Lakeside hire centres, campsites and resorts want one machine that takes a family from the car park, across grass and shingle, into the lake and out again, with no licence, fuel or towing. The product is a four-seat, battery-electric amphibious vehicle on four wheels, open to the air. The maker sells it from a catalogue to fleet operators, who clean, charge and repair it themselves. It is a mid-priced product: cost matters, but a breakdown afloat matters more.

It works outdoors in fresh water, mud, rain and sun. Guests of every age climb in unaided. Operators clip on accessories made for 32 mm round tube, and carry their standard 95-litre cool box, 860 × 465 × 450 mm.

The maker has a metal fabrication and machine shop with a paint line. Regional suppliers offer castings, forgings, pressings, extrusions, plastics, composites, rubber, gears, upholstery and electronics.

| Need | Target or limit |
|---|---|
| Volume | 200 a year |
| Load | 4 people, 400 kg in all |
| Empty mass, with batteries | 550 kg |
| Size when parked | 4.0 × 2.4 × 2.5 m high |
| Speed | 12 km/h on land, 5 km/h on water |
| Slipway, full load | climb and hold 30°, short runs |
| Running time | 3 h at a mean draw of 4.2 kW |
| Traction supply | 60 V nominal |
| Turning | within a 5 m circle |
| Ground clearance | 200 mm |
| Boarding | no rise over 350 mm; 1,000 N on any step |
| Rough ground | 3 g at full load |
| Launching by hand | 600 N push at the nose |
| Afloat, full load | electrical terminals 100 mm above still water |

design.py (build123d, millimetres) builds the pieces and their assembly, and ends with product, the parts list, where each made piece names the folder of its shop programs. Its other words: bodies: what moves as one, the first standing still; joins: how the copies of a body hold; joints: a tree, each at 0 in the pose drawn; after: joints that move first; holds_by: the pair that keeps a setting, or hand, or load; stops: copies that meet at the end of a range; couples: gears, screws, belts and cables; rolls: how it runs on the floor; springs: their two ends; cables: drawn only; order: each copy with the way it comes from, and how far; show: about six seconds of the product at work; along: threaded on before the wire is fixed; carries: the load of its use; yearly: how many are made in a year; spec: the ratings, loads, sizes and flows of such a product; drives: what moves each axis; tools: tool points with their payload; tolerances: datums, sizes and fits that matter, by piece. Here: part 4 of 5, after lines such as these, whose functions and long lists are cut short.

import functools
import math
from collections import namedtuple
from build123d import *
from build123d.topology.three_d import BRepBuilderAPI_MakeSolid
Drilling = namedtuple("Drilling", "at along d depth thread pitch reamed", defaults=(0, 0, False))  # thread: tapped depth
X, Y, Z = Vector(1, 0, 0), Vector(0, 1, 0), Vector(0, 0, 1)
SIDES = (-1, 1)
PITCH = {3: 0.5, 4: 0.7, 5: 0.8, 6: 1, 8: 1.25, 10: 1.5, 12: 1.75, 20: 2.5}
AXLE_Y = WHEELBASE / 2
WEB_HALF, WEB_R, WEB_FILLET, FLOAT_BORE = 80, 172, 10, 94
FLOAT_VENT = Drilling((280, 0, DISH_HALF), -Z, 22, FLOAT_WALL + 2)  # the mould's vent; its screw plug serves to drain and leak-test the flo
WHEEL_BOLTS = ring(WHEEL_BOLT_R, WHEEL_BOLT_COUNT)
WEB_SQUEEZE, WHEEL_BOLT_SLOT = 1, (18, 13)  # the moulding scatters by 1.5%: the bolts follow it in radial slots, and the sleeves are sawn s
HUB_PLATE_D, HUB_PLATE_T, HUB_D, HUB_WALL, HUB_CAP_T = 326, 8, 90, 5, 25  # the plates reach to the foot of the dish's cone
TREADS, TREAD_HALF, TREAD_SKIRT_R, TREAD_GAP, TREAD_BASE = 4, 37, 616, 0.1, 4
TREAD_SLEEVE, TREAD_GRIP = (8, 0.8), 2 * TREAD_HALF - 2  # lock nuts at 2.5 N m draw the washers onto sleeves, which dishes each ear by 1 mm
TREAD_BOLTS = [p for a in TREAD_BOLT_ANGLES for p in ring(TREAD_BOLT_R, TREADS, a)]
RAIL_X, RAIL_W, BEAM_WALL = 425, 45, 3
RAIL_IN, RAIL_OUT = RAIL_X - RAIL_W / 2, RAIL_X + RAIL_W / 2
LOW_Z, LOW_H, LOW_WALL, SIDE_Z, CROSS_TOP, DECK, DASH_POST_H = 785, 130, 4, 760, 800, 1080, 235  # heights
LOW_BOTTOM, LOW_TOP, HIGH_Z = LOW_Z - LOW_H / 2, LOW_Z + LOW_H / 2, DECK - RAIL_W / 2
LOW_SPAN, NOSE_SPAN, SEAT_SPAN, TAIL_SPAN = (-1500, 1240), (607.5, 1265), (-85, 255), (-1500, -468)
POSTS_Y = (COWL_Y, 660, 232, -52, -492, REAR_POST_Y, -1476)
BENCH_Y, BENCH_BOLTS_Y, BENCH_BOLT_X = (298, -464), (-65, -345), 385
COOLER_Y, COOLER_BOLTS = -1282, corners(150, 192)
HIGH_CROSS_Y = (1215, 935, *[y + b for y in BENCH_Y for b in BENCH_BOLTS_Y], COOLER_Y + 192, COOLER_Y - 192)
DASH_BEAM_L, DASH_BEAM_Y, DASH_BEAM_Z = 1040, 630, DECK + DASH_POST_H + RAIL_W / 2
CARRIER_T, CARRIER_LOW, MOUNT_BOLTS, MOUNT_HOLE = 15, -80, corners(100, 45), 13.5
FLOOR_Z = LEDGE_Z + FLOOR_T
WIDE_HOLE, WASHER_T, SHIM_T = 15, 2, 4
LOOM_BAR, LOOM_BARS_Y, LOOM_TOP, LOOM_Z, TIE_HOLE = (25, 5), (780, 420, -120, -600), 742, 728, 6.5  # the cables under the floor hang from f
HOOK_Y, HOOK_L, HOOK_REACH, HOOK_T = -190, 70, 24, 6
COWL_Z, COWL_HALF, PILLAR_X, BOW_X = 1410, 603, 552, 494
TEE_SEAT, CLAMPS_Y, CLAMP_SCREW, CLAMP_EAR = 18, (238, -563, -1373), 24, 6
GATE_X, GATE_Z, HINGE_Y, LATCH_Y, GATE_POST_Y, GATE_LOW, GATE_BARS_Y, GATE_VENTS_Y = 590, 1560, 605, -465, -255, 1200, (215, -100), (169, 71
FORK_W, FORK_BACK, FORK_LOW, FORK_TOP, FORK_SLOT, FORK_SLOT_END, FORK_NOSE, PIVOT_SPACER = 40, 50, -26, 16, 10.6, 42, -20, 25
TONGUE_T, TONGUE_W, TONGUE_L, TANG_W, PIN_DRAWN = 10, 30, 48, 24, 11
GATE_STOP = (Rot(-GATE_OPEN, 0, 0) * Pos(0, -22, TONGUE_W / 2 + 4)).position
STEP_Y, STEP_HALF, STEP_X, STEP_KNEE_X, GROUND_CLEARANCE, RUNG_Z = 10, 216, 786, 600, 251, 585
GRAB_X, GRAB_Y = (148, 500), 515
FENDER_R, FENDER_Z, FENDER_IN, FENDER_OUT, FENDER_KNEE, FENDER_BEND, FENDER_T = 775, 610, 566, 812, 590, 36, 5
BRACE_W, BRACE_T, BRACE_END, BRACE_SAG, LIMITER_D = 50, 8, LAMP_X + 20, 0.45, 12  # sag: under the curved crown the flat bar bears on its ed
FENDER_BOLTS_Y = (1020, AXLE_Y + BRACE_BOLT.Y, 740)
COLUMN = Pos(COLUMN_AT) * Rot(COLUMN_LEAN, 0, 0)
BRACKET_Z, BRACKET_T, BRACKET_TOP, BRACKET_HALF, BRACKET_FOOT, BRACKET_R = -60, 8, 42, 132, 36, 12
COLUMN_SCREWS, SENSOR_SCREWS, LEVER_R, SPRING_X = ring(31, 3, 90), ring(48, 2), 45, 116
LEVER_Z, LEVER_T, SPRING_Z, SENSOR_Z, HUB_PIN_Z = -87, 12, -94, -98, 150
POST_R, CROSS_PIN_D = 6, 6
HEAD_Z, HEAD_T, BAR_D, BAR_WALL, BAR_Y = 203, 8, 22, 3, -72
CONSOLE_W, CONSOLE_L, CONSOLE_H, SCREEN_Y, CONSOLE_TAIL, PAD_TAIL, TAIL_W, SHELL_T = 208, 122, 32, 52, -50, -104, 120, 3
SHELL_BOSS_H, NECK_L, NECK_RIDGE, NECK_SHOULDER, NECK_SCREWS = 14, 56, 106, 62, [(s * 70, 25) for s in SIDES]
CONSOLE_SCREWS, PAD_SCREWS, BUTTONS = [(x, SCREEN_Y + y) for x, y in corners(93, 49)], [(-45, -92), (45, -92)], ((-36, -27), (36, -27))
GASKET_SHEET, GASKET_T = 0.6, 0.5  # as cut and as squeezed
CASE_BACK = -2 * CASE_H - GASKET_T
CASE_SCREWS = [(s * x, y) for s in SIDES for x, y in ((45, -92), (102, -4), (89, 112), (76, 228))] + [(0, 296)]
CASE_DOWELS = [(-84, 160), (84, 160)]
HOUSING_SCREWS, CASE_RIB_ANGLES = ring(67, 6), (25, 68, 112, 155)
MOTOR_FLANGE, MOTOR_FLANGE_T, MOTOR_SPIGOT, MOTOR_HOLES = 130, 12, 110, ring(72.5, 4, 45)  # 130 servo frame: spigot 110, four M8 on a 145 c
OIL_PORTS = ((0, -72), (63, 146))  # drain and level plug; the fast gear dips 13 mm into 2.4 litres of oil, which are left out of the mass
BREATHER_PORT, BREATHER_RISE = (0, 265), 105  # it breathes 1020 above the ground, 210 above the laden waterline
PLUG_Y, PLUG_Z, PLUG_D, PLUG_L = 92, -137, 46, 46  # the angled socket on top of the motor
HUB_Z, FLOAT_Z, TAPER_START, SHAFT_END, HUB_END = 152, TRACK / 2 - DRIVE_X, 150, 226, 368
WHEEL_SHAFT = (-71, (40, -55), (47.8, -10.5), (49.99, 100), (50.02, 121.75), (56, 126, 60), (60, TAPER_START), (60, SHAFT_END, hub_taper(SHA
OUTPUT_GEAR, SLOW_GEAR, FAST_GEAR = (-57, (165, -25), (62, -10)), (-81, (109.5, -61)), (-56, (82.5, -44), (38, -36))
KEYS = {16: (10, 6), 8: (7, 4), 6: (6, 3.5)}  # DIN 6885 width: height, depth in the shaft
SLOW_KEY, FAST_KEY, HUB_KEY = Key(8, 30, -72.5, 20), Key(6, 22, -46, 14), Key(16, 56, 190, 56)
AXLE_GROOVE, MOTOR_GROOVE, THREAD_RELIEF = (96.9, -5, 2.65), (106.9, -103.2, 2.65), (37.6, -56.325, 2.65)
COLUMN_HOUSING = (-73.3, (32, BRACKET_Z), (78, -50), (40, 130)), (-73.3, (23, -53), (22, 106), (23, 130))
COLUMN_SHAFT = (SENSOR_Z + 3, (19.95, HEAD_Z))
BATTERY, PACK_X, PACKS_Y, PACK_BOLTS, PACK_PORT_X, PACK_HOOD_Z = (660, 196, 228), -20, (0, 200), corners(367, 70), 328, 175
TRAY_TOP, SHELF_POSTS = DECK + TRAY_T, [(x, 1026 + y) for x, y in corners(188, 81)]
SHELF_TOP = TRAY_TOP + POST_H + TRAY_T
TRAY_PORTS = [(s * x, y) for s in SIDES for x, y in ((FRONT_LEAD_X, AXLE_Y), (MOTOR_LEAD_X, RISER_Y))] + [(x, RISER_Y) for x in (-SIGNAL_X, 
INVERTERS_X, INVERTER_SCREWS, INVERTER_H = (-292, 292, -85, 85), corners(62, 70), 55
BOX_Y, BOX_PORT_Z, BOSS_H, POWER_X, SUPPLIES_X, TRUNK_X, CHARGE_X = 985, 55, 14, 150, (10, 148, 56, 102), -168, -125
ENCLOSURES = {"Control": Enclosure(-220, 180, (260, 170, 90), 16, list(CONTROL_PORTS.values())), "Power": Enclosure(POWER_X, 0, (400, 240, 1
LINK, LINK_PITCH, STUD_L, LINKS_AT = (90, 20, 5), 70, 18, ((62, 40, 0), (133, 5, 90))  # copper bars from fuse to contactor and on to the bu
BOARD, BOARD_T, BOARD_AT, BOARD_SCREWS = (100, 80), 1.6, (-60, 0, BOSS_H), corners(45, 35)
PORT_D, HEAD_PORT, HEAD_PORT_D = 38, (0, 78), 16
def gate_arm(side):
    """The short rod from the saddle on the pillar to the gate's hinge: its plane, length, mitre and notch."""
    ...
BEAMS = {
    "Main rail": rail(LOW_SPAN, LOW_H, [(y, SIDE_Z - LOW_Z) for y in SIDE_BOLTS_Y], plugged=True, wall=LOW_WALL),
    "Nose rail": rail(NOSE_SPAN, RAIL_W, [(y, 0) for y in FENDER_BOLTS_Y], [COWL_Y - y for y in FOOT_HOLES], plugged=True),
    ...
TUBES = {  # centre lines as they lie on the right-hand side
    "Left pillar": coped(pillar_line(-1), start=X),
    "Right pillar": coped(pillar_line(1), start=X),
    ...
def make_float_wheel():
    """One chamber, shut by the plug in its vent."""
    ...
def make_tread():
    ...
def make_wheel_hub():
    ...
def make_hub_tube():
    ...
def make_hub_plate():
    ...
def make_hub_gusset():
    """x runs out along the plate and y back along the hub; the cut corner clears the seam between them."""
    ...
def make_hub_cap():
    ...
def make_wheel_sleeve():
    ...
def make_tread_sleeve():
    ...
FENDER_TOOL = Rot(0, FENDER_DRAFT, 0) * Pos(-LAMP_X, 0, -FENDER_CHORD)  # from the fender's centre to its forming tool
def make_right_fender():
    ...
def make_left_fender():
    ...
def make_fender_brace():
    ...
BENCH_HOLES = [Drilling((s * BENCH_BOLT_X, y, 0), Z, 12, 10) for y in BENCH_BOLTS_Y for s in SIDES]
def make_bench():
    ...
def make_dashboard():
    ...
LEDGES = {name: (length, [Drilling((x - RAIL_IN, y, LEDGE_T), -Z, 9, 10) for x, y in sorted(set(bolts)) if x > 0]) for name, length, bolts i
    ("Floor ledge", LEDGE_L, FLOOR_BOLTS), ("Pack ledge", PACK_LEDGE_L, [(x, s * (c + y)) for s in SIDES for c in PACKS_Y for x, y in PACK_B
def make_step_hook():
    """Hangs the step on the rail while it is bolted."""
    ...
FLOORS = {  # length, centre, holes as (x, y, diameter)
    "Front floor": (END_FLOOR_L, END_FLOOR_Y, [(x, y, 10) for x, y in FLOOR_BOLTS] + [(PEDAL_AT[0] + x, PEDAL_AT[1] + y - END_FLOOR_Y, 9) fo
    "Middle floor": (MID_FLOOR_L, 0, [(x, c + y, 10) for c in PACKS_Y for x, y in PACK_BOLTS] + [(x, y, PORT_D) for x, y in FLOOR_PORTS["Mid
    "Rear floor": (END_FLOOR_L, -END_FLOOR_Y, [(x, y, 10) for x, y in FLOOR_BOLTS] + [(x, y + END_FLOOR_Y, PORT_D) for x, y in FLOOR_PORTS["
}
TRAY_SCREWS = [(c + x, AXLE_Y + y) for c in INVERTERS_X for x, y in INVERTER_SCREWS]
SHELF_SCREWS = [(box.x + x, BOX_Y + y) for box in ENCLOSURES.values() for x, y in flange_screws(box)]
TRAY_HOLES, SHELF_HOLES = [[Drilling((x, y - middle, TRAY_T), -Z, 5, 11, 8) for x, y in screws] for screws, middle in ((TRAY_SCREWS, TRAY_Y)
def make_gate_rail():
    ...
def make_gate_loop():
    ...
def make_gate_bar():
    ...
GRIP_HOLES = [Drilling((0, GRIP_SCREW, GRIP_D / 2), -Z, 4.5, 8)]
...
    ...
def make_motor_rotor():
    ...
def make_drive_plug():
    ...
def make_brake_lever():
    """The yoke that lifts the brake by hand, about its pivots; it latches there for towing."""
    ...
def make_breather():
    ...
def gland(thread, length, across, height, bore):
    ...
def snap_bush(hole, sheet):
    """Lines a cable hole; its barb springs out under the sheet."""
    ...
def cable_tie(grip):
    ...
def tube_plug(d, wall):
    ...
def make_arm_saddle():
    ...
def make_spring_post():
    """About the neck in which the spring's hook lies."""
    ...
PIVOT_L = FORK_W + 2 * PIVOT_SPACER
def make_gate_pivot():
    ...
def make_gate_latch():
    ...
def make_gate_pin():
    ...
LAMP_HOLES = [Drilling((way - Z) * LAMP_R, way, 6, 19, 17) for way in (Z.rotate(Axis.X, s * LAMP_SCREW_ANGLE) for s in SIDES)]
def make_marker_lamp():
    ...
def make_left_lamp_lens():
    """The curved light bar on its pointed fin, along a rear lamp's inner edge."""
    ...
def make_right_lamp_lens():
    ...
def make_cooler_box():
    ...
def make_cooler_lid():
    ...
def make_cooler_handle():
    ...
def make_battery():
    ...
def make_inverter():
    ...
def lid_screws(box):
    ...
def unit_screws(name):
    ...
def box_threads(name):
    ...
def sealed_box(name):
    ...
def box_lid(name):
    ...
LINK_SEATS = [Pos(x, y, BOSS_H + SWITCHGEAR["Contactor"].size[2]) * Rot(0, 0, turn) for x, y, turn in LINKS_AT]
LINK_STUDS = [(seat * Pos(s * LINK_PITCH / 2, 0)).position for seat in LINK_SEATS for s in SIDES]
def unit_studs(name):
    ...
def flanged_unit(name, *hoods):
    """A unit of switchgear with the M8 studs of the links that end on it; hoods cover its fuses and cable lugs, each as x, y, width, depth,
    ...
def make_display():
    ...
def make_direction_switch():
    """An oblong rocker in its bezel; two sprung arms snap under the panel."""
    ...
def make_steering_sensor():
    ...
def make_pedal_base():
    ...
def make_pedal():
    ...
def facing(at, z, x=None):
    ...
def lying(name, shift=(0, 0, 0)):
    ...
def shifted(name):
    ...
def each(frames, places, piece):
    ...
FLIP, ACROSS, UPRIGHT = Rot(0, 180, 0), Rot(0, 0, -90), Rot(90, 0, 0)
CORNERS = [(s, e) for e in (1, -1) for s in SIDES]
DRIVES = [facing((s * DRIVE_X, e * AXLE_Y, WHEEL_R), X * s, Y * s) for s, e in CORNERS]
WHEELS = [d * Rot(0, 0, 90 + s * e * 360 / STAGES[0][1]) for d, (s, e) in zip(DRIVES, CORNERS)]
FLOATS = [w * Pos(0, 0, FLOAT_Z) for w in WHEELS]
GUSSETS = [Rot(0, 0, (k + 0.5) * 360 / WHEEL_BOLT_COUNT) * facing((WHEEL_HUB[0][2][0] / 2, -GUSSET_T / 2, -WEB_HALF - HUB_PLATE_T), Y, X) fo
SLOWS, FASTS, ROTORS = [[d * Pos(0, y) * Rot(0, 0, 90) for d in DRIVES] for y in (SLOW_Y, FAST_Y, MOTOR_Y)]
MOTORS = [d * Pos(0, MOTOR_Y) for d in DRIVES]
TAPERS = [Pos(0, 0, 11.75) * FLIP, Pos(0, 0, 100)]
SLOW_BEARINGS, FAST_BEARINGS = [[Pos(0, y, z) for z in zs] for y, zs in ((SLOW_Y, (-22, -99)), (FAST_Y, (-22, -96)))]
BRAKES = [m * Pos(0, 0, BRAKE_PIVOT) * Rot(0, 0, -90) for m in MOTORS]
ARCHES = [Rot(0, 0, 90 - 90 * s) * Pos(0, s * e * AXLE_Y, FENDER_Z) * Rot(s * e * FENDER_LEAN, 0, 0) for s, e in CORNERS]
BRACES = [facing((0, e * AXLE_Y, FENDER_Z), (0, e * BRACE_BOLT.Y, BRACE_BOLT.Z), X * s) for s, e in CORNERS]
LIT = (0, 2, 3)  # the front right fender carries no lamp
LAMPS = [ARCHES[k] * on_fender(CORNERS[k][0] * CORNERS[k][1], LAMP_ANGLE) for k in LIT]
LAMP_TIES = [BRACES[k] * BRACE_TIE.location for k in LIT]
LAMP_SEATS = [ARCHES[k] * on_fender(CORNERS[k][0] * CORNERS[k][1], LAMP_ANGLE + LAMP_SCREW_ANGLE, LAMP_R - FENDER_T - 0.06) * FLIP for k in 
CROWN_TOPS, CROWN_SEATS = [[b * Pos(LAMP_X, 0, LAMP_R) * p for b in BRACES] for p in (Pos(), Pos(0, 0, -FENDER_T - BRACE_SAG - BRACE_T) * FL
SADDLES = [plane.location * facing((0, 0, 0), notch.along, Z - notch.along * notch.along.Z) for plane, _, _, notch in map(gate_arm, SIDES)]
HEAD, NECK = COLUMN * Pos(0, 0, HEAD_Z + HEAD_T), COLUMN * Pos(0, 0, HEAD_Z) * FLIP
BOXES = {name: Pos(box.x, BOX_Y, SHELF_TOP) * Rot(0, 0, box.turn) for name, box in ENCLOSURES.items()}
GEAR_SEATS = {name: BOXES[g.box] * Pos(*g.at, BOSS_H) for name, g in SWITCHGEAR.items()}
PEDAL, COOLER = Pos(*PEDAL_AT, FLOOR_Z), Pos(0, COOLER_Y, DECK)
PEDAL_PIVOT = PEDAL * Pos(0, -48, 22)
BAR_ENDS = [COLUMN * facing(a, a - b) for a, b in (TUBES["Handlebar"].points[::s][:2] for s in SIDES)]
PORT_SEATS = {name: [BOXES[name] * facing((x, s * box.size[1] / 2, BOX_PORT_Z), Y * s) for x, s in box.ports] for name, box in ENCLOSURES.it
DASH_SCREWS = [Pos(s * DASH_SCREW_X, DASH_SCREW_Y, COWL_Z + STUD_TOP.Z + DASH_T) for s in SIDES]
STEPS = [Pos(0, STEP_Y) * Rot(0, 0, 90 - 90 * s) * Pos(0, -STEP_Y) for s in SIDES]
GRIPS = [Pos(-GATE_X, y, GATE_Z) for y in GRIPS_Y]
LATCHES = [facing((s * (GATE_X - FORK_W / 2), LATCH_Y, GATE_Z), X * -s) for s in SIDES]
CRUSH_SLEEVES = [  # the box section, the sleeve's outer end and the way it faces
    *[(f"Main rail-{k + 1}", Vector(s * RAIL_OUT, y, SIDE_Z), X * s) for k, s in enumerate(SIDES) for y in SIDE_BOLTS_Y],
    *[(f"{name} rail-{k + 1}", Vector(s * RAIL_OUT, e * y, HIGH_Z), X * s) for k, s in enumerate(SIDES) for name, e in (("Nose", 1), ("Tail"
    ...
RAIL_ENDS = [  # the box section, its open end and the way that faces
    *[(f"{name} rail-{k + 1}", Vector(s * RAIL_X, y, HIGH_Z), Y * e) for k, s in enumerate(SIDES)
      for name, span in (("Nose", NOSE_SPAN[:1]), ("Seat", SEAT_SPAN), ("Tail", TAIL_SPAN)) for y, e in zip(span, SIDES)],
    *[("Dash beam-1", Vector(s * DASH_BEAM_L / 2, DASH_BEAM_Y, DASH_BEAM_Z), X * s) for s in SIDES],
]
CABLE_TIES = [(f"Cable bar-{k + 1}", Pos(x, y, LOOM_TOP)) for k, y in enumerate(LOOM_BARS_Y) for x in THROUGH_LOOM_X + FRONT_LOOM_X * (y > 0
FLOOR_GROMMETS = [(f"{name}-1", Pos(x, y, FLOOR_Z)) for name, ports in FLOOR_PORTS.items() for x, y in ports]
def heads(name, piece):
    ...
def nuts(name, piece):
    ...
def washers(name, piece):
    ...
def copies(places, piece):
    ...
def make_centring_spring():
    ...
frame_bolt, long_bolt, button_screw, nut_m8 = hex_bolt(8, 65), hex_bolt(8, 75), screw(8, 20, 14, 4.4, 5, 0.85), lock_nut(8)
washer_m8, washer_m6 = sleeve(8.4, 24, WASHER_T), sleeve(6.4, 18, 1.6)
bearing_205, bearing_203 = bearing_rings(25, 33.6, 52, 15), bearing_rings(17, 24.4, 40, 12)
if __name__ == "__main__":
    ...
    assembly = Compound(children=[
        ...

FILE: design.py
        *copies([Pos(s * (RAIL_OUT + SHIM_T), GATE_POST_Y, SIDE_Z) * Rot(0, s * 90, 0) for s in SIDES], make_gate_foot()),  # Gate foot
        *copies([Pos(s * RAIL_OUT, GATE_POST_Y, SIDE_Z) * Rot(0, s * 90, 0) for s in SIDES], make_gate_shim()),  # Gate shim
        *heads("Gate", FLIP * washer_m8),  # Gate washer
        *heads("Gate", long_bolt),  # Gate bolt
        *nuts("Gate", nut_m8),  # Gate nut
        *copies(SADDLES, make_arm_saddle()),  # Arm saddle
        gate_arm(-1)[0].location * make_left_hinge_arm(),  # Left hinge arm-1
        gate_arm(1)[0].location * make_right_hinge_arm(),  # Right hinge arm-1
        *copies([Pos(s * GATE_X, HINGE_Y, GATE_Z) for s in SIDES], make_hinge_fork()),  # Hinge fork
        *copies([Pos(s * GATE_X, LATCH_Y, GATE_Z) * Rot(0, 0, 180) for s in SIDES], make_latch_fork()),  # Latch fork
        *copies([facing(GATE_STOP + (s * GATE_X - FORK_W / 2, HINGE_Y, GATE_Z), X) for s in SIDES], pin(8.05, FORK_W)),  # Gate stop
        *copies(shifted("Gate rail"), make_gate_rail()),  # Gate rail
        *copies(shifted("Gate loop"), make_gate_loop()),  # Gate loop
        *each(shifted("Gate bar"), [Pos(0, y) for y in GATE_BARS_Y], make_gate_bar()),  # Gate bar
        *copies(GRIPS, make_gate_sleeve()),  # Gate sleeve
        *each(GRIPS, [Pos(GRIP_HOLES[0].at)], screw(4.2, 19, 8, 3.1, 3, 0.5)),  # Sleeve screw
        *copies([facing((s * GATE_X - TONGUE_T / 2, HINGE_Y, GATE_Z), X, -Y) for s in SIDES], make_gate_tongue()),  # Gate tongue
        *copies([facing((s * GATE_X - TONGUE_T / 2, LATCH_Y, GATE_Z), X, Y) for s in SIDES], make_latch_tongue()),  # Latch tongue
        *copies([facing((s * (GATE_X + PIVOT_L / 2), HINGE_Y, GATE_Z), X * s) for s in SIDES], make_gate_pivot()),  # Gate pivot
        *copies([facing((s * GATE_X + e * FORK_W / 2, HINGE_Y, GATE_Z), X * e) for s in SIDES for e in SIDES], sleeve(8.2, 20, PIVOT_SPACER)),  # Pivot spacer
        *copies([facing((s * (GATE_X - PIVOT_L / 2), HINGE_Y, GATE_Z), X * -s) for s in SIDES], lock_nut(6)),  # Pivot nut
        *copies(LATCHES, make_gate_latch()),  # Gate latch
        *copies(LATCHES, make_gate_pin()),  # Gate pin
        *each(STEPS, [lying("Side step")], make_side_step()),  # Side step
        *each(STEPS, [lying("Step rung")], make_step_rung()),  # Step rung
        *copies([Pos(s * RAIL_OUT, STEP_Y, SIDE_Z) * Rot(0, s * 90, 0) for s in SIDES], make_step_plate()),  # Step plate
        *copies([facing((s * (RAIL_OUT + HOOK_T), HOOK_Y, LOW_TOP + HOOK_T), -Z, X * s) for s in SIDES], make_step_hook()),  # Step hook
        *heads("Step", long_bolt),  # Step bolt
        *nuts("Step", nut_m8),  # Step nut

        *each([ARCHES[0], ARCHES[3]], [FENDER_TOOL.inverse()], make_left_fender()),  # Left fender
        *each([ARCHES[1], ARCHES[2]], [FENDER_TOOL.inverse()], make_right_fender()),  # Right fender
        *copies([facing((s * RAIL_OUT, e * y, HIGH_Z), X * s) for s, e in CORNERS for y in FENDER_BOLTS_Y], sleeve(8.8, LIMITER_D - 0.2, FENDER_T)),  # Fender limiter
        *heads("Fender", FLIP * washer_m8),  # Fender washer
        *heads("Fender", frame_bolt),  # Fender bolt
        *nuts("Fender", nut_m8),  # Fender nut
        *copies(BRACES, make_fender_brace()),  # Fender brace
        *heads("Brace", long_bolt),  # Brace bolt
        *nuts("Brace", nut_m8),  # Brace nut
        *copies(LAMPS, make_marker_lamp()),  # Marker lamp
        LAMPS[1] * make_left_lamp_lens(),  # Left lamp lens-1
        LAMPS[2] * make_right_lamp_lens(),  # Right lamp lens-1
        *copies(LAMP_SEATS, washer_m6),  # Lamp washer
        *each(LAMP_SEATS, [Pos(0, 0, 1.6)], cap_screw(6, 20)),  # Lamp screw
        *copies(LAMP_TIES, cable_tie(BRACE_T)),  # Lamp tie
        *copies([CROWN_SEATS[k] if k in LIT else CROWN_TOPS[k] * Pos(0, 0, 1.6) for k in range(4)], screw(6, 25, 10.5, 3.3, 4, 0.85)),  # Crown screw
        CROWN_TOPS[1] * washer_m6,  # Crown washer-1
        CROWN_SEATS[1] * lock_nut(6),  # Crown nut-1
        *copies([Pos(0, y, DECK) for y in BENCH_Y], make_bench()),  # Bench
        *each([Pos(0, y, DECK) for y in BENCH_Y], [Pos(h.at) for h in BENCH_HOLES], revolved((4, 0), (6, 0), (6, 23), (5, 24), (0, 24), (0, 22), (4, 22))),  # Bench insert
        *each([Pos(0, y, DECK - RAIL_W) for y in BENCH_Y], [Pos(h.at) * FLIP for h in BENCH_HOLES], frame_bolt),  # Bench bolt
        Pos(0, 0, COWL_Z) * make_dashboard(),  # Dashboard-1
        *copies(DASH_SCREWS, washer_m8),  # Dash washer
        *each(DASH_SCREWS, [Pos(0, 0, WASHER_T)], button_screw),  # Dash screw
        lying("Grab bar") * make_grab_bar(),  # Grab bar-1
        *copies([facing((x, DASH_BEAM_Y + RAIL_W / 2, DASH_BEAM_Z), Y) for x in GRAB_X], frame_bolt),  # Grab bolt
        COOLER * make_cooler_box(),  # Cooler box-1
        COOLER * Pos(0, 0, 395) * make_cooler_lid(),  # Cooler lid-1
        *each([COOLER], [Rot(0, 0, a) * Pos(408, 0, 365) for a in (180, 0)], make_cooler_handle()),  # Cooler handle
        *each([COOLER], [Pos(x, y, -RAIL_W) * FLIP for x, y in COOLER_BOLTS], frame_bolt),  # Cooler bolt

        COLUMN * Pos(0, 0, BRACKET_Z - BRACKET_T) * make_column_bracket(),  # Column bracket-1
        COLUMN * make_column_housing(),  # Column housing-1
        *each([COLUMN], [Pos(x, y, BRACKET_Z - BRACKET_T) * FLIP for x, y in COLUMN_SCREWS], cap_screw(6, 16)),  # Column screw
        *each([COLUMN], [Pos(0, 0, COLUMN_HOUSING[0][0]) * FLIP, Pos(0, 0, COLUMN_HOUSING[0][-1][1])], make_column_bush()),  # Column bush
        COLUMN * make_column_collar(),  # Column collar-1
        COLUMN * make_column_shaft(),  # Column shaft-1
        COLUMN * make_steering_hub(),  # Steering hub-1
        COLUMN * facing((-25, 0, HUB_PIN_Z), X) * sleeve(3.6, CROSS_PIN_D, 50),  # Hub pin-1
        COLUMN * Pos(0, 0, LEVER_Z) * make_steering_lever(),  # Steering lever-1
        COLUMN * facing((-18, 0, LEVER_Z + LEVER_T / 2), X) * sleeve(3.6, CROSS_PIN_D, 36),  # Lever pin-1
        *each([COLUMN], [Pos(x, -LEVER_R, SPRING_Z) for x in (0, -SPRING_X, SPRING_X)], make_spring_post()),  # Spring post
        *each([COLUMN], [facing((s * POST_R, -LEVER_R, SPRING_Z), X * s) for s in SIDES], make_centring_spring()),  # Centring spring
        COLUMN * Pos(0, 0, COLUMN_SHAFT[0]) * revolved((0, 0), (3, 0), (3, 3), (0, 3)),  # Steering magnet-1
        COLUMN * Pos(0, 0, SENSOR_Z) * make_steering_sensor(),  # Steering sensor-1
        *each([COLUMN], [Pos(x, y, SENSOR_Z) for x, y in SENSOR_SCREWS], sleeve(4.3, 8, 30)),  # Sensor spacer
        *each([COLUMN], [Pos(x, y, SENSOR_Z - 5) * FLIP for x, y in SENSOR_SCREWS], cap_screw(4, 40)),  # Sensor screw
        COLUMN * Pos(0, 0, HEAD_Z) * make_head_plate(),  # Head plate-1
        COLUMN * lying("Handlebar") * make_handlebar(),  # Handlebar-1
        *copies(BAR_ENDS, tube_plug(BAR_D, BAR_WALL)),  # Bar plug
        HEAD * Pos(HEAD_PORT) * snap_bush(HEAD_PORT_D, HEAD_T),  # Head grommet-1
        HEAD * make_console(),  # Console-1
        NECK * make_console_neck(),  # Console neck-1
        *each([NECK], [Pos(x, y, SHELL_T) for x, y in NECK_SCREWS], cap_screw(4, 12)),  # Neck screw
        HEAD * make_bar_pad(),  # Bar pad-1
        HEAD * Pos(0, SCREEN_Y, CONSOLE_H - SHELL_T) * make_display(),  # Display-1
        HEAD * Pos(*BUTTONS[0], CONSOLE_H) * revolved((0, -24), (8, -24), (8, 0), (11, 0), (11, 4), (15, 5), (15, 10), (10, 13), (0, 14)),  # Stop button-1
        HEAD * Pos(*BUTTONS[1], CONSOLE_H) * make_direction_switch(),  # Direction switch-1
        HEAD * Pos(*BUTTONS[0], CONSOLE_H - SHELL_T - 5) * sleeve(16, 21, 5),  # Button nut-1
        *each([HEAD], [Pos(x, y, -HEAD_T) * FLIP for x, y in CONSOLE_SCREWS + PAD_SCREWS], screw(4.2, 32, 8, 3.1, 3, 0.5)),  # Console screw
        PEDAL * make_pedal_base(),  # Pedal base-1
        PEDAL_PIVOT * make_pedal(),  # Pedal-1

        *copies([Pos(0, y, FLOOR_Z) for y in PACKS_Y], make_battery()),  # Battery
        *copies([Pos(x, AXLE_Y, TRAY_TOP) for x in INVERTERS_X], make_inverter()),  # Inverter
        BOXES["Control"] * sealed_box("Control"),  # Control box-1
        BOXES["Power"] * sealed_box("Power"),  # Power box-1
        BOXES["Control"] * Pos(0, 0, ENCLOSURES["Control"].size[2]) * box_lid("Control"),  # Control lid-1
        BOXES["Power"] * Pos(0, 0, ENCLOSURES["Power"].size[2]) * box_lid("Power"),  # Power lid-1
        *copies([BOXES[name] * Pos(x, y, box.size[2] + 4) for name, box in ENCLOSURES.items() for x, y in lid_screws(box)], cap_screw(4, 12)),  # Lid screw
        *copies([Pos(x, y, z + 5) for screws, z in ((TRAY_SCREWS, TRAY_TOP), (SHELF_SCREWS, SHELF_TOP)) for x, y in screws], cap_screw(5, 10)),  # Tray screw
        *copies(PORT_SEATS["Control"], gland(16, 8, 20, 24, 0)),  # Signal socket
        *copies(PORT_SEATS["Power"][:-1], gland(25, 8, 30, 30, 17)),  # Power gland
        PORT_SEATS["Power"][-1] * gland(25, 14, 38, 36, 0),  # Charge socket-1
        BOXES["Control"] * Pos(BOARD_AT) * make_controller_board(),  # Controller board-1
        *each([BOXES["Control"] * Pos(BOARD_AT)], [Pos(x, y, BOARD_T) for x, y in BOARD_SCREWS], cap_screw(3, 8)),  # Board screw
        GEAR_SEATS["Converter"] * flanged_unit("Converter"),  # Converter-1
        GEAR_SEATS["Tracking modem"] * flanged_unit("Tracking modem"),  # Tracking modem-1
        GEAR_SEATS["Main fuse"] * flanged_unit("Main fuse", (-19, 0, 92, 40, 52)),  # Main fuse-1
        GEAR_SEATS["Contactor"] * flanged_unit("Contactor", (0, 20, 66, 56, 72)),  # Contactor-1
        GEAR_SEATS["Busbar block"] * flanged_unit("Busbar block", (-24, 0, 156, 60, 52), (0, -17, 204, 26, 52)),  # Busbar block-1
        GEAR_SEATS["Branch fuses"] * flanged_unit("Branch fuses"),  # Branch fuses-1
        GEAR_SEATS["Charge relay"] * flanged_unit("Charge relay"),  # Charge relay-1
        GEAR_SEATS["Stop relay"] * flanged_unit("Stop relay"),  # Stop relay-1
        *copies([BOXES[name] * Pos(x, y, BOSS_H + 4) for name in BOXES for x, y in unit_screws(name)], cap_screw(4, 12)),  # Unit screw
        *each([BOXES["Power"]], [seat * Pos(0, 0, LINK[2] / 2) for seat in LINK_SEATS], make_power_link()),  # Power link
        *each([BOXES["Power"]], [Pos(p + Z * LINK[2]) for p in LINK_STUDS], nut_m8),  # Link nut

        *each(DRIVES, [FLIP], make_outer_case()),  # Outer case
        *each(DRIVES, [Pos(0, 0, CASE_BACK)], make_inner_case()),  # Inner case
        *each(DRIVES, [Pos(0, 0, (CASE_BACK - GASKET_SHEET) / 2)], make_case_gasket()),  # Case gasket
        *each(DRIVES, [Pos(x, y, CASE_BACK / 2 - 10) for x, y in CASE_DOWELS], pin(6, 20)),  # Case dowel
        *each(DRIVES, [Pos(x, y, CASE_BACK) * FLIP for x, y in CASE_SCREWS], cap_screw(6, 65)),  # Case screw
        *each(DRIVES, [Pos(x, y, CASE_BACK) * FLIP for x, y in OIL_PORTS], screw(12, 12, 17, 3, 6)),  # Oil plug

        *each(DRIVES, [Pos(BREATHER_PORT)], make_breather()),  # Breather
        *each(DRIVES, [Pos(x, y, CARRIER_T) for x, y in MOUNT_BOLTS], cap_screw(12, 35)),  # Mount screw
        *copies(DRIVES, make_axle_housing()),  # Axle housing
        *each(DRIVES, [Pos(0, 0, AXLE_GROOVE[1])], o_ring(AXLE_GROOVE[0])),  # Axle O ring
        *each(DRIVES, [Pos(x, y, 14) for x, y in HOUSING_SCREWS], cap_screw(8, 25)),  # Housing screw
        *each(DRIVES, TAPERS, make_taper_outer_ring()),  # Wheel bearing cup
        *each(DRIVES, TAPERS, make_taper_inner_ring()),  # Wheel bearing cone
        *copies(WHEELS, make_bearing_spacer()),  # Bearing spacer
        *each(DRIVES, [Pos(0, 0, 137) * FLIP, Pos(0, 0, 137)], shaft_seal(60, 95, 10)),  # Wheel seal
        *copies(WHEELS, make_wheel_shaft()),  # Wheel shaft
        *copies(WHEELS, make_output_gear()),  # Output gear
        *each(WHEELS, [Pos(0, 0, OUTPUT_GEAR[0] - 9)], make_axle_nut()),  # Axle nut
        *copies(SLOWS, make_slow_pinion_shaft()),  # Slow pinion shaft
        *copies(SLOWS, make_slow_gear()),  # Slow gear
        *each(SLOWS, [key_seat(SLOW_KEY)], parallel_key(SLOW_KEY)),  # Slow key
        *each(DRIVES, SLOW_BEARINGS, bearing_205[0]),  # Slow bearing outer
        *each(DRIVES, SLOW_BEARINGS, bearing_205[1]),  # Slow bearing inner
        *copies(FASTS, make_fast_pinion_shaft()),  # Fast pinion shaft
        *copies(FASTS, make_fast_gear()),  # Fast gear
        *each(FASTS, [key_seat(FAST_KEY)], parallel_key(FAST_KEY)),  # Fast key
        *each(DRIVES, FAST_BEARINGS, bearing_203[0]),  # Fast bearing outer
        *each(DRIVES, FAST_BEARINGS, bearing_203[1]),  # Fast bearing inner
        *copies(MOTORS, make_motor_case()),  # Motor case
        *copies(ROTORS, make_motor_rotor()),  # Motor rotor
        *copies(BRAKES, make_brake_lever()),  # Brake lever
        *each(MOTORS, [Pos(0, 0, MOTOR_GROOVE[1])], o_ring(MOTOR_GROOVE[0])),  # Motor O ring
        *each(MOTORS, [Pos(0, PLUG_Y, PLUG_Z)], make_drive_plug()),  # Drive plug
        *each(MOTORS, [Pos(x, y, CASE_BACK - MOTOR_FLANGE_T) * FLIP for x, y in MOTOR_HOLES], cap_screw(8, 25)),  # Flange screw

        *copies(FLOATS, make_float_wheel()),  # Float wheel
        *each(FLOATS, [Pos(FLOAT_VENT.at)], revolved((8, -8), (10.8, -8), (10.8, 0), (20, 0), (20, 4), (8, 4))),  # Vent boss
        *each(FLOATS, [Pos(FLOAT_VENT.at) * Pos(0, 0, 4)], screw(16, 12, 21, 3, 8)),  # Vent plug
        *each(FLOATS, [Rot(0, 0, k * 360 / TREADS) for k in range(TREADS)], make_tread()),  # Tread
        *each(FLOATS, [Pos(x, y, -TREAD_GRIP / 2) for x, y in TREAD_BOLTS], make_tread_sleeve()),  # Tread sleeve
        *heads("Tread", with_washer(hex_bolt(6, 85))),  # Tread bolt
        *nuts("Tread", with_washer(lock_nut(6))),  # Tread nut
        *copies(WHEELS, make_wheel_hub()),  # Wheel hub
        *each(WHEELS, [key_seat(HUB_KEY)], parallel_key(HUB_KEY)),  # Hub key
        *copies(WHEELS, make_hub_tube()),  # Hub tube
        *each(FLOATS, [Pos(0, 0, -WEB_HALF - HUB_PLATE_T), Pos(0, 0, WEB_HALF)], make_hub_plate()),  # Hub plate
        *each(FLOATS, GUSSETS, make_hub_gusset()),  # Hub gusset
        *each(FLOATS, [Pos(x, y, WEB_SQUEEZE / 2 - WEB_HALF) for x, y in WHEEL_BOLTS], make_wheel_sleeve()),  # Wheel sleeve
        *washers("Wheel", sleeve(13, 24, 2.5)),  # Wheel washer
        *heads("Wheel", hex_bolt(12, 200)),  # Wheel bolt
        *nuts("Wheel", lock_nut(12)),  # Wheel nut
        *copies(WHEELS, make_hub_cap()),  # Hub cap
        *each(WHEELS, [Pos(0, 0, HUB_END + HUB_CAP_T)], sleeve(21, 37, 3)),  # Hub washer
        *each(WHEELS, [Pos(0, 0, HUB_END + HUB_CAP_T + 3)], hex_bolt(20, 200)),  # Hub bolt
    ])


# Pieces

def made(material, finish, *names, **more):
    return {n: {"folder": n.lower().replace(" ", "_"), "material": material, "finish": finish, **more} for n in names}


def stainless(sizes, more=""):
    return {n: {"bought": size + more, "material": "stainless steel 304", "finish": "stainless steel"} for size, names in sizes.items() for n in names}


def unit(what, material, finish, grams, threads=()):
    return {"bought": what, "material": material, "finish": finish, "grams": grams, **({"threads": list(threads)} if threads else {})}


def tapped(holes):
    return [{"male": False, "d": h.d, "pitch": h.pitch or PITCH[h.d], "from": Vector(h.at), "to": Vector(h.at) + h.along * h.thread} for h in holes if h.thread]


def thread(d, pitch, first, last, male=True):
    return [{"male": male, "d": d, "pitch": pitch, "from": [0, 0, first], "to": [0, 0, last]}]


def studs(name):
    return [{"male": True, "d": 8, "pitch": PITCH[8], "from": p, "to": p + Z * STUD_L} for p in unit_studs(name)]


ALLOY, SHEET, GEAR_STEEL, BEARING_STEEL = "aluminium 6061-T6", "aluminium 5052-H32", "case-hardening steel 16MnCr5", "bearing steel 100Cr6"
WHITE, BLACK = "#e4e4e4 paint", "#242426 paint"
MOTOR = ("brushless brake motor, 130 frame, 60 V 2.4 kW 2600 rpm, 9 N m, 30 N m peak, Hall sensor encoder and thermistor, oil-sealed hardened pinion shaft (17 teeth, module 1.25), "
         "spring-applied brake 32 N m with latching hand release, IP68")
TAPER = "taper roller bearing 30210, 50 x 90 x 21.75"
COOL_BOX = "95 litre cooler box 860 x 465 x 450 with lid and handles"
MARKER = "LED marker lamp 12 V 3 W, smoked, IP67; the rear pair with a curved light bar, left and right hand"
THROTTLE = "sealed throttle pedal with return spring and two Hall sensors, 5 V"
PLUNGER = "spring-loaded indexing plunger M16 x 1.5, pin 8, stroke 11, with knob"
ENCLOSURE = "polycarbonate enclosure IP67 {} x {} x {} with flange, lid seal and vent membrane"
PIECES = {
    **made(ALLOY, WHITE, *BEAMS, "Rail end", "Crush sleeve", "Drive carrier", *LEDGES, "Cable bar"),
    **made(SHEET, WHITE, "Equipment tray", threads=tapped(TRAY_HOLES)),
    **made(SHEET, WHITE, "Equipment shelf", threads=tapped(SHELF_HOLES)),
    **made(SHEET, WHITE, "Column bracket", threads=tapped(BRACKET_HOLES)),
    **made(SHEET, "#6c6c6e paint", *FLOORS),
    **made("rubber EPDM", "black rubber", "Front mat", "Middle mat", "Rear mat", "Gate sleeve"),
    **made(ALLOY, BLACK, *TUBES, "Left hinge arm", "Right hinge arm", "Dash stud", "Post foot", "Gate foot", "Gate shim", "Step plate", "Hinge fork", "Gate tongue", "Latch tongue", "Fender brace"),
    **made(ALLOY, "#8c8c8e paint", "Step hook"),
    **made(ALLOY, BLACK, "Bow plug", threads=tapped(BOW_PLUG_HOLES)),
    **made(ALLOY, BLACK, "Latch fork", threads=tapped(LATCH_HOLES)),
    **made("ASA", "#4fae26 plastic", "Left fender", "Right fender"),  # acrylic-faced sheet
    **made("ASA", "#d2d2d4 plastic", "Dashboard"),
    **made("ASA", "#a9a9ab plastic", "Console", "Console neck"),
    **made("ASA", "#b01414 plastic", "Bar pad"),
    **made("PVC", "black plastic", "Column collar"),
    **made("HDPE", "#d01c1c plastic", "Bench"),
    **made("HDPE", "#dfae10 plastic", "Float wheel"),
    **made("rubber EPDM", "#23549c plastic", "Tread"),  # blue rubber
    **made(ALLOY, "aluminium", "Wheel hub", "Hub tube", "Hub plate", "Hub cap", "Wheel sleeve", "Axle housing", "Column housing"),
    **made(ALLOY, "#a9a9ab paint", "Steering hub"),
    **made(ALLOY, "#a9a9ab paint", "Head plate", threads=tapped(HEAD_HOLES)),
    **made("aluminium A356", "#a4a5a8 paint", "Outer case", threads=tapped(CASES["Outer case"][3])),
    **made("aluminium A356", "#a4a5a8 paint", "Inner case", threads=tapped(CASES["Inner case"][3])),
    **made("rubber NBR", "black rubber", "Case gasket"),
    **made(GEAR_STEEL, "steel", "Output gear", "Slow gear", "Fast gear", "Slow pinion shaft", "Fast pinion shaft"),
    **made("stainless steel 420", "stainless steel", "Wheel shaft", threads=tapped([HUB_BOLT_HOLE]) + thread(40, 1.5, WHEEL_SHAFT[0], -57.65)),
    **made("stainless steel 304", "stainless steel", "Tread sleeve", "Column shaft", "Centring spring"),
    **made(ALLOY, "aluminium", "Steering lever"),
    **made("steel C45", "steel", "Bearing spacer"),
    **made("copper", "tin", "Power link"),
    **made("FR4", "green", "Controller board"),
    **made(ALLOY, WHITE, "Carrier rib"),
    **made(ALLOY, "aluminium", "Hub gusset"),
    **stainless({
        "ISO4017 M8x65": ["Fender bolt"], "ISO4017 M8x75": ["Foot bolt", "Step bolt", "Gate bolt", "Brace bolt"], "ISO4017 M12x200": ["Wheel bolt"], "ISO7380 M8x20": ["Floor bolt"], "ISO4017 M8x25": ["Pack bolt"],
        "TAPPING 4.2x32": ["Console screw"], "TAPPING 4.2x19": ["Sleeve screw"], "ISO2338 6x20": ["Case dowel"], "ISO7089 M12": ["Wheel washer"], "ISO7089 M20": ["Hub washer"], "ISO7040 M12": ["Wheel nut"],
        "ISO7040 M6": ["Crown nut", "Pivot nut"], "ISO7040 M8": ["Floor nut", "Pack nut", "Foot nut", "Step nut", "Gate nut", "Fender nut", "Brace nut", "Link nut"]}),
    **stainless({  # screws in tapped holes are locked by a nylon patch to DIN 267-28
        "ISO4017 M8x25": ["Bow screw"], "ISO4017 M8x65": ["Bench bolt", "Grab bolt", "Cooler bolt"], "ISO4017 M20x200": ["Hub bolt"], "ISO7380 M6x25": ["Crown screw"], "ISO7380 M8x20": ["Dash screw"],
        "ISO4762 M3x8": ["Board screw"], "ISO4762 M4x12": ["Clamp screw", "Lid screw", "Unit screw", "Neck screw"], "ISO4762 M4x40": ["Sensor screw"], "ISO4762 M5x10": ["Tray screw"],
        "ISO4762 M6x16": ["Column screw"], "ISO4762 M6x20": ["Lamp screw"], "ISO4762 M6x65": ["Case screw"],
        "ISO4762 M8x25": ["Housing screw", "Flange screw"], "ISO4762 M12x35": ["Mount screw"]}, " with nylon patch"),
    "Tread bolt": unit("hexagon screw M6 x 85 with captive washer 18 x 1.6, ISO10644, stainless", "stainless steel 304", "stainless steel", 21, thread(6, 1, 0, -83.4)),
    "Tread nut": unit("self-locking nut M6 with captive washer 18 x 1.6, stainless", "stainless steel 304", "stainless steel", 5.5, thread(6, 1, 1.6, 8.6, False)),
    **{f"{place} bearing {part}": unit(f"cylindrical roller bearing {size}", BEARING_STEEL, "ground steel", grams)  # the brake's torque puts 17 and 8 kN on them
       for place, size, rings in (("Slow", "NJ205, 25 x 52 x 15", (100, 40)), ("Fast", "NJ203, 17 x 40 x 12", (50, 20))) for part, grams in zip(("outer", "inner"), rings)},
    "Wheel bearing cup": unit(TAPER, BEARING_STEEL, "ground steel", 178),
    "Wheel bearing cone": unit(TAPER, BEARING_STEEL, "ground steel", 362),
    "Wheel seal": unit("rotary shaft seal 60 x 95 x 10, type AS, nbr", "rubber NBR", "black rubber", 70),
    **{name: {"bought": size, "material": "rubber NBR"} for name, size in (("Axle O ring", "ORING 95x2"), ("Motor O ring", "ORING 105x2"))},
    **{f"{name} key": unit(f"parallel key DIN6885 A {key.width} x {KEYS[key.width][0]} x {key.length}, {metal}", metal, "steel", grams) for name, key, metal, grams in (
        ("Slow", SLOW_KEY, "steel C45", 8), ("Fast", FAST_KEY, "steel C45", 3.6), ("Hub", HUB_KEY, "stainless steel 304", 66))},
    "Axle nut": unit("self-locking slotted bearing nut M40 x 1.5", "steel C45", "steel", 85, thread(40, 1.5, 0, 9, False)),
    "Motor case": unit(MOTOR, "aluminium housing, steel laminations and copper", BLACK, 9400, [{"male": True, "d": 40, "pitch": 1.5, "from": [0, PLUG_Y, PLUG_Z], "to": [0, PLUG_Y, PLUG_Z - 12]}]),
    "Motor rotor": unit(MOTOR, GEAR_STEEL, "steel", 2900),
    "Brake lever": unit(MOTOR, "mild steel S235", BLACK, 240),
    "Drive plug": unit("keyed hybrid plug M40 with coupling nut, IP68", "zinc", "#38383a paint", 210, thread(40, 1.5, 0, -12.5, False)),
    "Oil plug": unit("screw plug DIN908 M12x1.5 with sealing ring, stainless", "stainless steel 304", "stainless steel", 14, thread(12, 1.5, 0, -12)),
    "Vent plug": unit("screw plug DIN908 M16x1.5 with sealing ring, stainless", "stainless steel 304", "stainless steel", 24, thread(16, 1.5, 0, -12)),
    "Vent boss": unit("spin-weld boss M16 x 1.5 for rotomoulded tanks", "HDPE", "#dfae10 plastic", 5, thread(16, 1.5, -8, 4, False)),
    "Breather": unit("gearbox breather: banjo M12 x 1.5 with riser pipe and membrane vent, IP68", "stainless steel 304", "stainless steel", 70, thread(12, 1.5, 0, -8)),
    "Signal socket": unit("keyed panel socket M16 x 1.5 with pigtail, IP68", "PA6", "black plastic", 14, thread(16, 1.5, 0, -8)),
    "Power gland": unit("cable gland M25 x 1.5, cable 9 to 17 mm, IP68", "PA6", "black plastic", 18, thread(25, 1.5, 0, -8)),
    "Charge socket": unit("keyed charge socket M25, 80 V 60 A with interlock pin and cap, IP67", "PA6", "black plastic", 70, thread(25, 1.5, 0, -14)),
    "Tube tee": unit("weld-on socket tee for 32 mm tube", ALLOY, BLACK, 110),
    "Arm saddle": unit("weld-on saddle for 32 mm tube, 64 long", ALLOY, BLACK, 28),
    "Pivot spacer": unit("aluminium spacer for M8, 20 x 25, black", ALLOY, "black anodised aluminium", 18),
    "Fender limiter": unit("compression limiter for M8, 5 long, stainless", "stainless steel 304", "stainless steel", 2),
    "Clamp half": unit("half shell of an accessory clamp for 32 mm tube", ALLOY, "#55565a paint", 16, tapped([Drilling((-CLAMP_SCREW, 0, 0.5), Z, 4, 6, 5.5)])),
    "Tube plug": unit("ribbed end plug for tube 32 x 2.5", "LDPE", "black plastic", 5),
    "Bar plug": unit("ribbed end plug for tube 22 x 3", "LDPE", "black plastic", 3),
    "Rail cap": unit("ribbed end plug for box section 45 x 45 x 3", "LDPE", "#e4e4e4 plastic", 9),
    **{name: unit(f"push-mount cable tie for a 6.5 mm hole in {grip} mm, UV black", "PA6", "black plastic", 1) for name, grip in (("Cable tie", LOOM_BAR[1]), ("Lamp tie", BRACE_T), ("Lead tie", BEAM_WALL))},
    **{name: unit("snap-in cable bush for a 38 mm hole", "PA6", "black plastic", 3) for name in ("Tray grommet", "Floor grommet")},
    "Head grommet": unit("snap-in cable bush for a 16 mm hole", "PA6", "black plastic", 1),
    "Spring post": unit("grooved pin with neck DIN1469 12 x 40, stainless", "stainless steel 304", "stainless steel", 34),
    "Gate stop": unit("grooved pin ISO8740 8 x 40, stainless", "stainless steel 304", "stainless steel", 16),
    "Gate pivot": unit("shoulder screw ISO7379 8 x 90, M6, stainless", "stainless steel 304", "stainless steel", 43, thread(6, 1, -PIVOT_L, -PIVOT_L - 11)),
    "Gate latch": unit(PLUNGER, "stainless steel 304", "blackened steel", 32, thread(16, 1.5, 0, -14.5)),
    "Gate pin": unit(PLUNGER, "stainless steel 304", "black plastic", 24),
    **{name: unit("large washer ISO7093 M8, 24 x 2, stainless", "stainless steel 304", "stainless steel", 6) for name in ("Fender washer", "Dash washer", "Foot washer", "Gate washer", "Bow washer")},
    **{name: unit("large washer ISO7093 M6, 18 x 1.6, stainless", "stainless steel 304", "stainless steel", 3) for name in ("Lamp washer", "Crown washer")},
    "Marker lamp": unit(MARKER, "PA6-GF30", "#2a2a2c plastic", 150, tapped(LAMP_HOLES)),
    **{f"{hand} lamp lens": unit(MARKER, "PC", "#4a484c plastic", 45) for hand in ("Left", "Right")},
    "Bench insert": unit("closed-end flush rivet nut M8 for plastics, stainless", "stainless steel 304", "stainless steel", 12, thread(8, 1.25, 0, 22, False)),
    "Cooler box": unit(COOL_BOX, "HDPE", "#1f4fb0 plastic", 8200, tapped([Drilling((x, y, 0), Z, 8, 26, 23) for x, y in COOLER_BOLTS])),
    "Cooler lid": unit(COOL_BOX, "HDPE", "#ececec plastic", 2400),
    "Cooler handle": unit(COOL_BOX, "HDPE", "#ececec plastic", 180),
    "Column bush": unit("flanged plain bush 20 x 23 x 21.5, flange 30, plastic", "acetal (POM)", "grey plastic", 4),
    "Hub pin": unit("spring pin ISO8752 6 x 50, stainless", "stainless spring steel 301", "stainless steel", 7),
    "Lever pin": unit("spring pin ISO8752 6 x 36, stainless", "stainless spring steel 301", "stainless steel", 5),
    "Steering magnet": {"bought": "MAGNET 6x3"},  # magnetised across its diameter
    "Sensor spacer": unit("aluminium spacer for M4, 8 x 30", ALLOY, "aluminium", 3),
    "Steering sensor": unit("touchless Hall angle encoder, 5 V, two channels, IP67", "PBT-GF30", "black plastic", 40),
    "Display": unit("7-inch LCD display with eight keys and NFC reader, CAN, 12 V 5 W, IP67", "PC", "#2e1c1e plastic", 320),
    "Stop button": unit("emergency stop button 16 mm, 30 mm head, twist release, 2 NC, IP67", "PA6", "red plastic", 22, thread(16, 1, 0, -12)),
    "Direction switch": unit("snap-in rocker switch KCD4 for forward and reverse, cut-out 22 x 28, 12 V, IP67", "PA6", "black plastic", 16),
    "Button nut": unit("panel ring nut M16 x 1", "PA6", "black plastic", 1, thread(16, 1, 0, 5, False)),
    "Pedal base": unit(THROTTLE, "PA6-GF30", "black plastic", 320),
    "Pedal": unit(THROTTLE, "PA6-GF30", "black plastic", 150),
    "Battery": unit("sealed LiFePO4 battery pack 60 V 105 Ah with 150 A fuse, BMS protection with CAN, thermistors and isolator switch, IP67", "PP", "dark grey plastic", 55000),
    "Inverter": unit("brushless motor driver 60 V, 55 A supply, 150 A phase peak, 24 V 2 A brake output, CAN, IP67", "aluminium A380", "black anodised aluminium", 1300),
    **{f"{name} box": unit(ENCLOSURE.format(*ENCLOSURES[name].size), "PC", "grey plastic", grams, tapped(box_threads(name))) for name, grams in (("Control", 850), ("Power", 1450))},
    **{f"{name} lid": unit(ENCLOSURE.format(*ENCLOSURES[name].size), "PC", "grey plastic", grams) for name, grams in (("Control", 210), ("Power", 460))},
    "Tracking modem": unit("4G and GNSS tracking modem, CAN, 12 V 2 W", "ABS", "black plastic", 90),
    "Converter": unit("isolated DC-DC converter 60 V to 12 V 10 A, fused", "aluminium A380", "aluminium", 220),
    "Main fuse": unit("covered fuse holder with M8 studs and ANL fuse 250 A 80 V", "PBT-GF30", "black plastic", 220, studs("Main fuse")),
    "Contactor": unit("sealed contactor 80 V 250 A with precharge and M8 studs, coil 12 V 6 W", "PBT-GF30", "black plastic", 550, studs("Contactor")),
    "Busbar block": unit("covered two-pole busbar block 250 A with M8 studs and four branch fuses 70 A 80 V", "PBT-GF30", "red plastic", 650, studs("Busbar block")),
    "Branch fuses": unit("fuse holder 80 V with fuses 63 A and 5 A", "PBT-GF30", "black plastic", 70),
    "Charge relay": unit("two-pole relay 80 V 63 A with a normally closed auxiliary contact, coil 12 V", "PBT-GF30", "black plastic", 160),
    "Stop relay": unit("safety relay with 1.5 s off-delay, 12 V", "PBT-GF30", "black plastic", 90),
}


# Joins

def nth(name, k, per=1):
    """The k-th set of per copies."""
    return [f"{name}-{k * per + i + 1}" for i in range(per)]


def first(name, count):
    return nth(name, 0, count)


def one(name, k=0):
    return f"{name}-{k + 1}"


HANDS, FENDERS = ("Left", "Right"), ("Left fender-1", "Right fender-1", "Right fender-2", "Left fender-2")
LENSES = ((), ("Left lamp lens-1",), ("Right lamp lens-1",))
GRIP_PARTS = ((first("Gate sleeve", 2), first("Sleeve screw", 2)), ())  # on the left and on the right gate
STATIONS = ("front left", "front right", "rear left", "rear right")


def upper_rail(y, k):
    return one("Nose rail" if y > NOSE_SPAN[0] else "Seat rail" if y > SEAT_SPAN[0] else "Tail rail", k)


def side_welds(k):
    """TIG seams of the chassis, cage, step and gate on one side."""
    n = lambda name, step=0: one(name, k + 2 * step)
    tees, pillar, post, arm = nth("Tube tee", k, 4), f"{HANDS[k]} pillar-1", f"{HANDS[k]} gate post-1", f"{HANDS[k]} hinge arm-1"
    return [
        *[(n("Frame post", i), r) for i, y in enumerate(POSTS_Y) for r in (n("Main rail"), upper_rail(y, k))], (n("Dash post"), n("Nose rail")), (n("Dash post"), "Dash beam-1"),
        *[(c, n("Main rail")) for c in (*first("Cross member", 3), n("Drive carrier"), n("Drive carrier", 1), n("Floor ledge"), n("Floor ledge", 1), n("Pack ledge"))],
        *[(one("Cross member", 3 + i), upper_rail(y, k)) for i, y in enumerate(HIGH_CROSS_Y)], *[(b, n("Drive carrier", e)) for e in (0, 1) for b in nth("Axle beam", e, 4)],
        *[(rib, c) for e in (0, 1) for i, rib in enumerate(nth("Carrier rib", k + 2 * e, 2)[::SIDES[k]]) for c in (n("Drive carrier", e), *nth("Axle beam", 2 * e + i, 2))],
        ("Centre tie-1", one("Cross member", 8 + k)), ("Equipment tray-1", one("Cross member", 3 + k)), *[(n("Frame post", i), f"Equipment {plate}-1") for i in (7, 8) for plate in ("tray", "shelf")],
        *[(c, "Cowl bar-1") for c in (pillar, n("Dash stud"), n("Front post"))], (n("Front post"), n("Post foot")), (n("Front post"), "Middle bow-1"),
        *[(n("Nose strut"), f"{bow} bow-1") for bow in ("Middle", "Bumper", "Lower")], *[(c, n("Roof rail")) for c in (pillar, *tees[:3])],
        (tees[0], "Roof bar-1"), (tees[2], "Rear bar-1"), (tees[3], "Rear bar-2"), (tees[2], n("Rear stay")), (tees[3], n("Rear stay")), (tees[3], n("Box hoop")), (n("Box hoop"), "Hoop bar-1"),
        *[(c, n("Rear post")) for c in (tees[1], n("Post foot", 1), n("Box hoop"), n("Side rail"))], (n("Side rail"), n("Latch fork")), (post, n("Latch fork")), (post, n("Gate foot")),
        (n("Arm saddle"), pillar), (arm, n("Arm saddle")), (arm, n("Hinge fork")), (n("Side step"), n("Step plate")), (n("Step rung"), n("Side step")), (n("Step hook"), n("Step plate")),
        *zip(nth("Bow plug", k, 2), ("Bumper bow-1", "Lower bow-1")), *[(c, n("Main rail")) for c in first("Cable bar", 4) + nth("Rail end", k, 2)],
        *[(c, n("Gate rail")) for c in (n("Gate tongue"), n("Latch tongue"), n("Gate loop"), *nth("Gate bar", k, 2))], *[(c, n("Gate loop")) for c in nth("Gate bar", k, 2)]]


def drive_joins(k):
    n = lambda name: one(name, k)
    pressed = [*[(c, n("Axle housing")) for c in nth("Wheel bearing cup", k, 2) + nth("Wheel seal", k, 2)], (nth("Wheel bearing cone", k, 2)[1], n("Wheel shaft")),
               *[(c, n(f"{lay} pinion shaft")) for lay in ("Slow", "Fast") for c in (n(f"{lay} gear"), *nth(f"{lay} bearing inner", k, 2))],
               *[(c, n("Outer case")) for c in nth("Case dowel", k, 2)]]
    return [*[[a, b, "press"] for a, b in pressed], [n("Vent boss"), n("Float wheel"), "weld"],
            [nth("Hub plate", k, 2)[0], n("Wheel hub"), "weld"], [n("Hub tube"), n("Wheel hub"), "weld"],
            *[[gusset, c, "weld"] for gusset in nth("Hub gusset", k, len(GUSSETS)) for c in (n("Wheel hub"), nth("Hub plate", k, 2)[0])]]


JOINS = [
    *[[a, b, "weld"] for a, b in (*side_welds(0), *side_welds(1), ("Top bow-1", "Cowl bar-1"), ("Lead bar-1", "Centre tie-1"), ("Column bracket-1", "Dash beam-1"), ("Head plate-1", "Steering hub-1"), ("Handlebar-1", "Head plate-1"))],
    *[[one("Crush sleeve", k), beam, "weld"] for k, (beam, _, _) in enumerate(CRUSH_SLEEVES)],
    *[[one("Rail cap", k), beam, "press"] for k, (beam, _, _) in enumerate(RAIL_ENDS)],
    *[[one("Cable tie", k), bar, "snap"] for k, (bar, _) in enumerate(CABLE_TIES)], *[[one("Lamp tie", i), one("Fender brace", k), "snap"] for i, k in enumerate(LIT)],
    *[[c, "Lead bar-1", "snap"] for c in first("Lead tie", 2)],
    *[j for k in range(4) for j in drive_joins(k)],
    *[[f"{n} mat-1", f"{n} floor-1", "glue"] for n in ("Front", "Middle", "Rear")],
    *[[c, t, "clamp"] for k, t in enumerate(("Left pillar-1", "Roof rail-1", "Roof rail-1")) for c in nth("Clamp half", k, 2)],
    *[[a, b, "press"] for k in (0, 1) for a, b in ((one("Tube plug", k), "Cowl bar-1"), (one("Bar plug", k), "Handlebar-1"), (one("Gate stop", k), one("Hinge fork", k)), (one("Column bush", k), "Column housing-1"), (one("Spring post", k + 1), "Column bracket-1"))],
    *[[c, one("Bench", k), "crimp"] for k in (0, 1) for c in nth("Bench insert", k, 4)],  # rivet nuts; the bulge behind the wall is left out
    ["Spring post-1", "Steering lever-1", "press"], *[[f"{n} pin-1", c, "press"] for n in ("Lever", "Hub") for c in ("Column shaft-1", f"Steering {n.lower()}-1")],
    *[[c, "Equipment tray-1", "snap"] for c in first("Tray grommet", len(TRAY_PORTS))], *[[one("Floor grommet", k), floor, "snap"] for k, (floor, _) in enumerate(FLOOR_GROMMETS)],
    ["Head grommet-1", "Head plate-1", "snap"], ["Direction switch-1", "Console-1", "snap"],
    ["Steering magnet-1", "Column shaft-1", "glue"], ["Column collar-1", "Column housing-1", "glue"], ["Display-1", "Console-1", "glue"],
    *[[lens, one("Marker lamp", i), "glue"] for i, lenses in enumerate(LENSES) for lens in lenses],  # bonded by the lamp's maker
]


# Order of assembly

def at(frame, x, y, z):
    return (frame * Pos(x, y, z)).position


def put(names, way=None, travel=100):
    return {"put": [names] if isinstance(names, str) else list(names), **({} if way is None else {"from": Vector(way).normalized(), "travel": travel})}


def led(names, *path):
    return {**put(names), "path": path}


def built(name, steps, way=None, travel=100, path=None):
    """A group that is built aside and then put in."""
    return [{"group": name, "steps": steps}, {"put": ["@" + name], "path": path} if path else put("@" + name, way, travel)]


def chassis_order():
    return [put("Main rail-1"), put(["Drive carrier-1", "Drive carrier-3", *first("Cross member", 3), "Floor ledge-1", "Floor ledge-3", "Pack ledge-1"], X), put(first("Axle beam", 8), X), put(first("Carrier rib", 8), X),
            put(["Drive carrier-2", "Drive carrier-4"], X), put("Main rail-2", X), put(["Floor ledge-2", "Floor ledge-4", "Pack ledge-2"], -X), put(first("Frame post", 14), Z),
            put([*first("Nose rail", 2), *first("Seat rail", 2), *first("Tail rail", 2)], Z), put(first("Cross member", 11)[3:], Z), put(["Centre tie-1", "Equipment tray-1", *first("Dash post", 2)], Z),
            put(["Dash beam-1", *first("Frame post", 18)[14:]], Z), put(["Column bracket-1", "Equipment shelf-1"], Z),
            *[put([one("Crush sleeve", k) for k, s in enumerate(CRUSH_SLEEVES) if s[2] == way], way) for way in (-X, X, Y, Z)],
            put(["Rail end-1", "Rail end-3"], -Y), put(["Rail end-2", "Rail end-4"], Y),
            put([*first("Cable bar", 4), "Lead bar-1"], -Z, 200), put(first("Cable tie", len(CABLE_TIES)) + first("Lead tie", 2), -Z, 200),
            *[put([one("Rail cap", k) for k, end in enumerate(RAIL_ENDS) if end[2] == way], way) for way in (-X, X, -Y, Y)]]


def cage_side(k):
    n, out, tees = lambda name, step=0: one(name, k + 2 * step), X * SIDES[k], nth("Tube tee", k, 4)
    return [put(n("Roof rail")), put(tees[1], Y, 1150), put(tees[0], Y, 250), put(tees[2], -out), put(n("Rear post"), -Z), put(n("Post foot", 1), -Z), put(n("Box hoop"), -Y), put(tees[3], -out),
            put(n("Rear stay"), -Y), put(f"{HANDS[k]} pillar-1", Y), put(n("Side rail"), out), put(n("Latch fork"), Y), put(f"{HANDS[k]} gate post-1", -Z), put(n("Gate foot"), -out),
            put(n("Arm saddle"), Plane(SADDLES[k]).x_dir), put(f"{HANDS[k]} hinge arm-1", gate_arm(SIDES[k])[0].z_dir), put(n("Hinge fork"), -Y)]
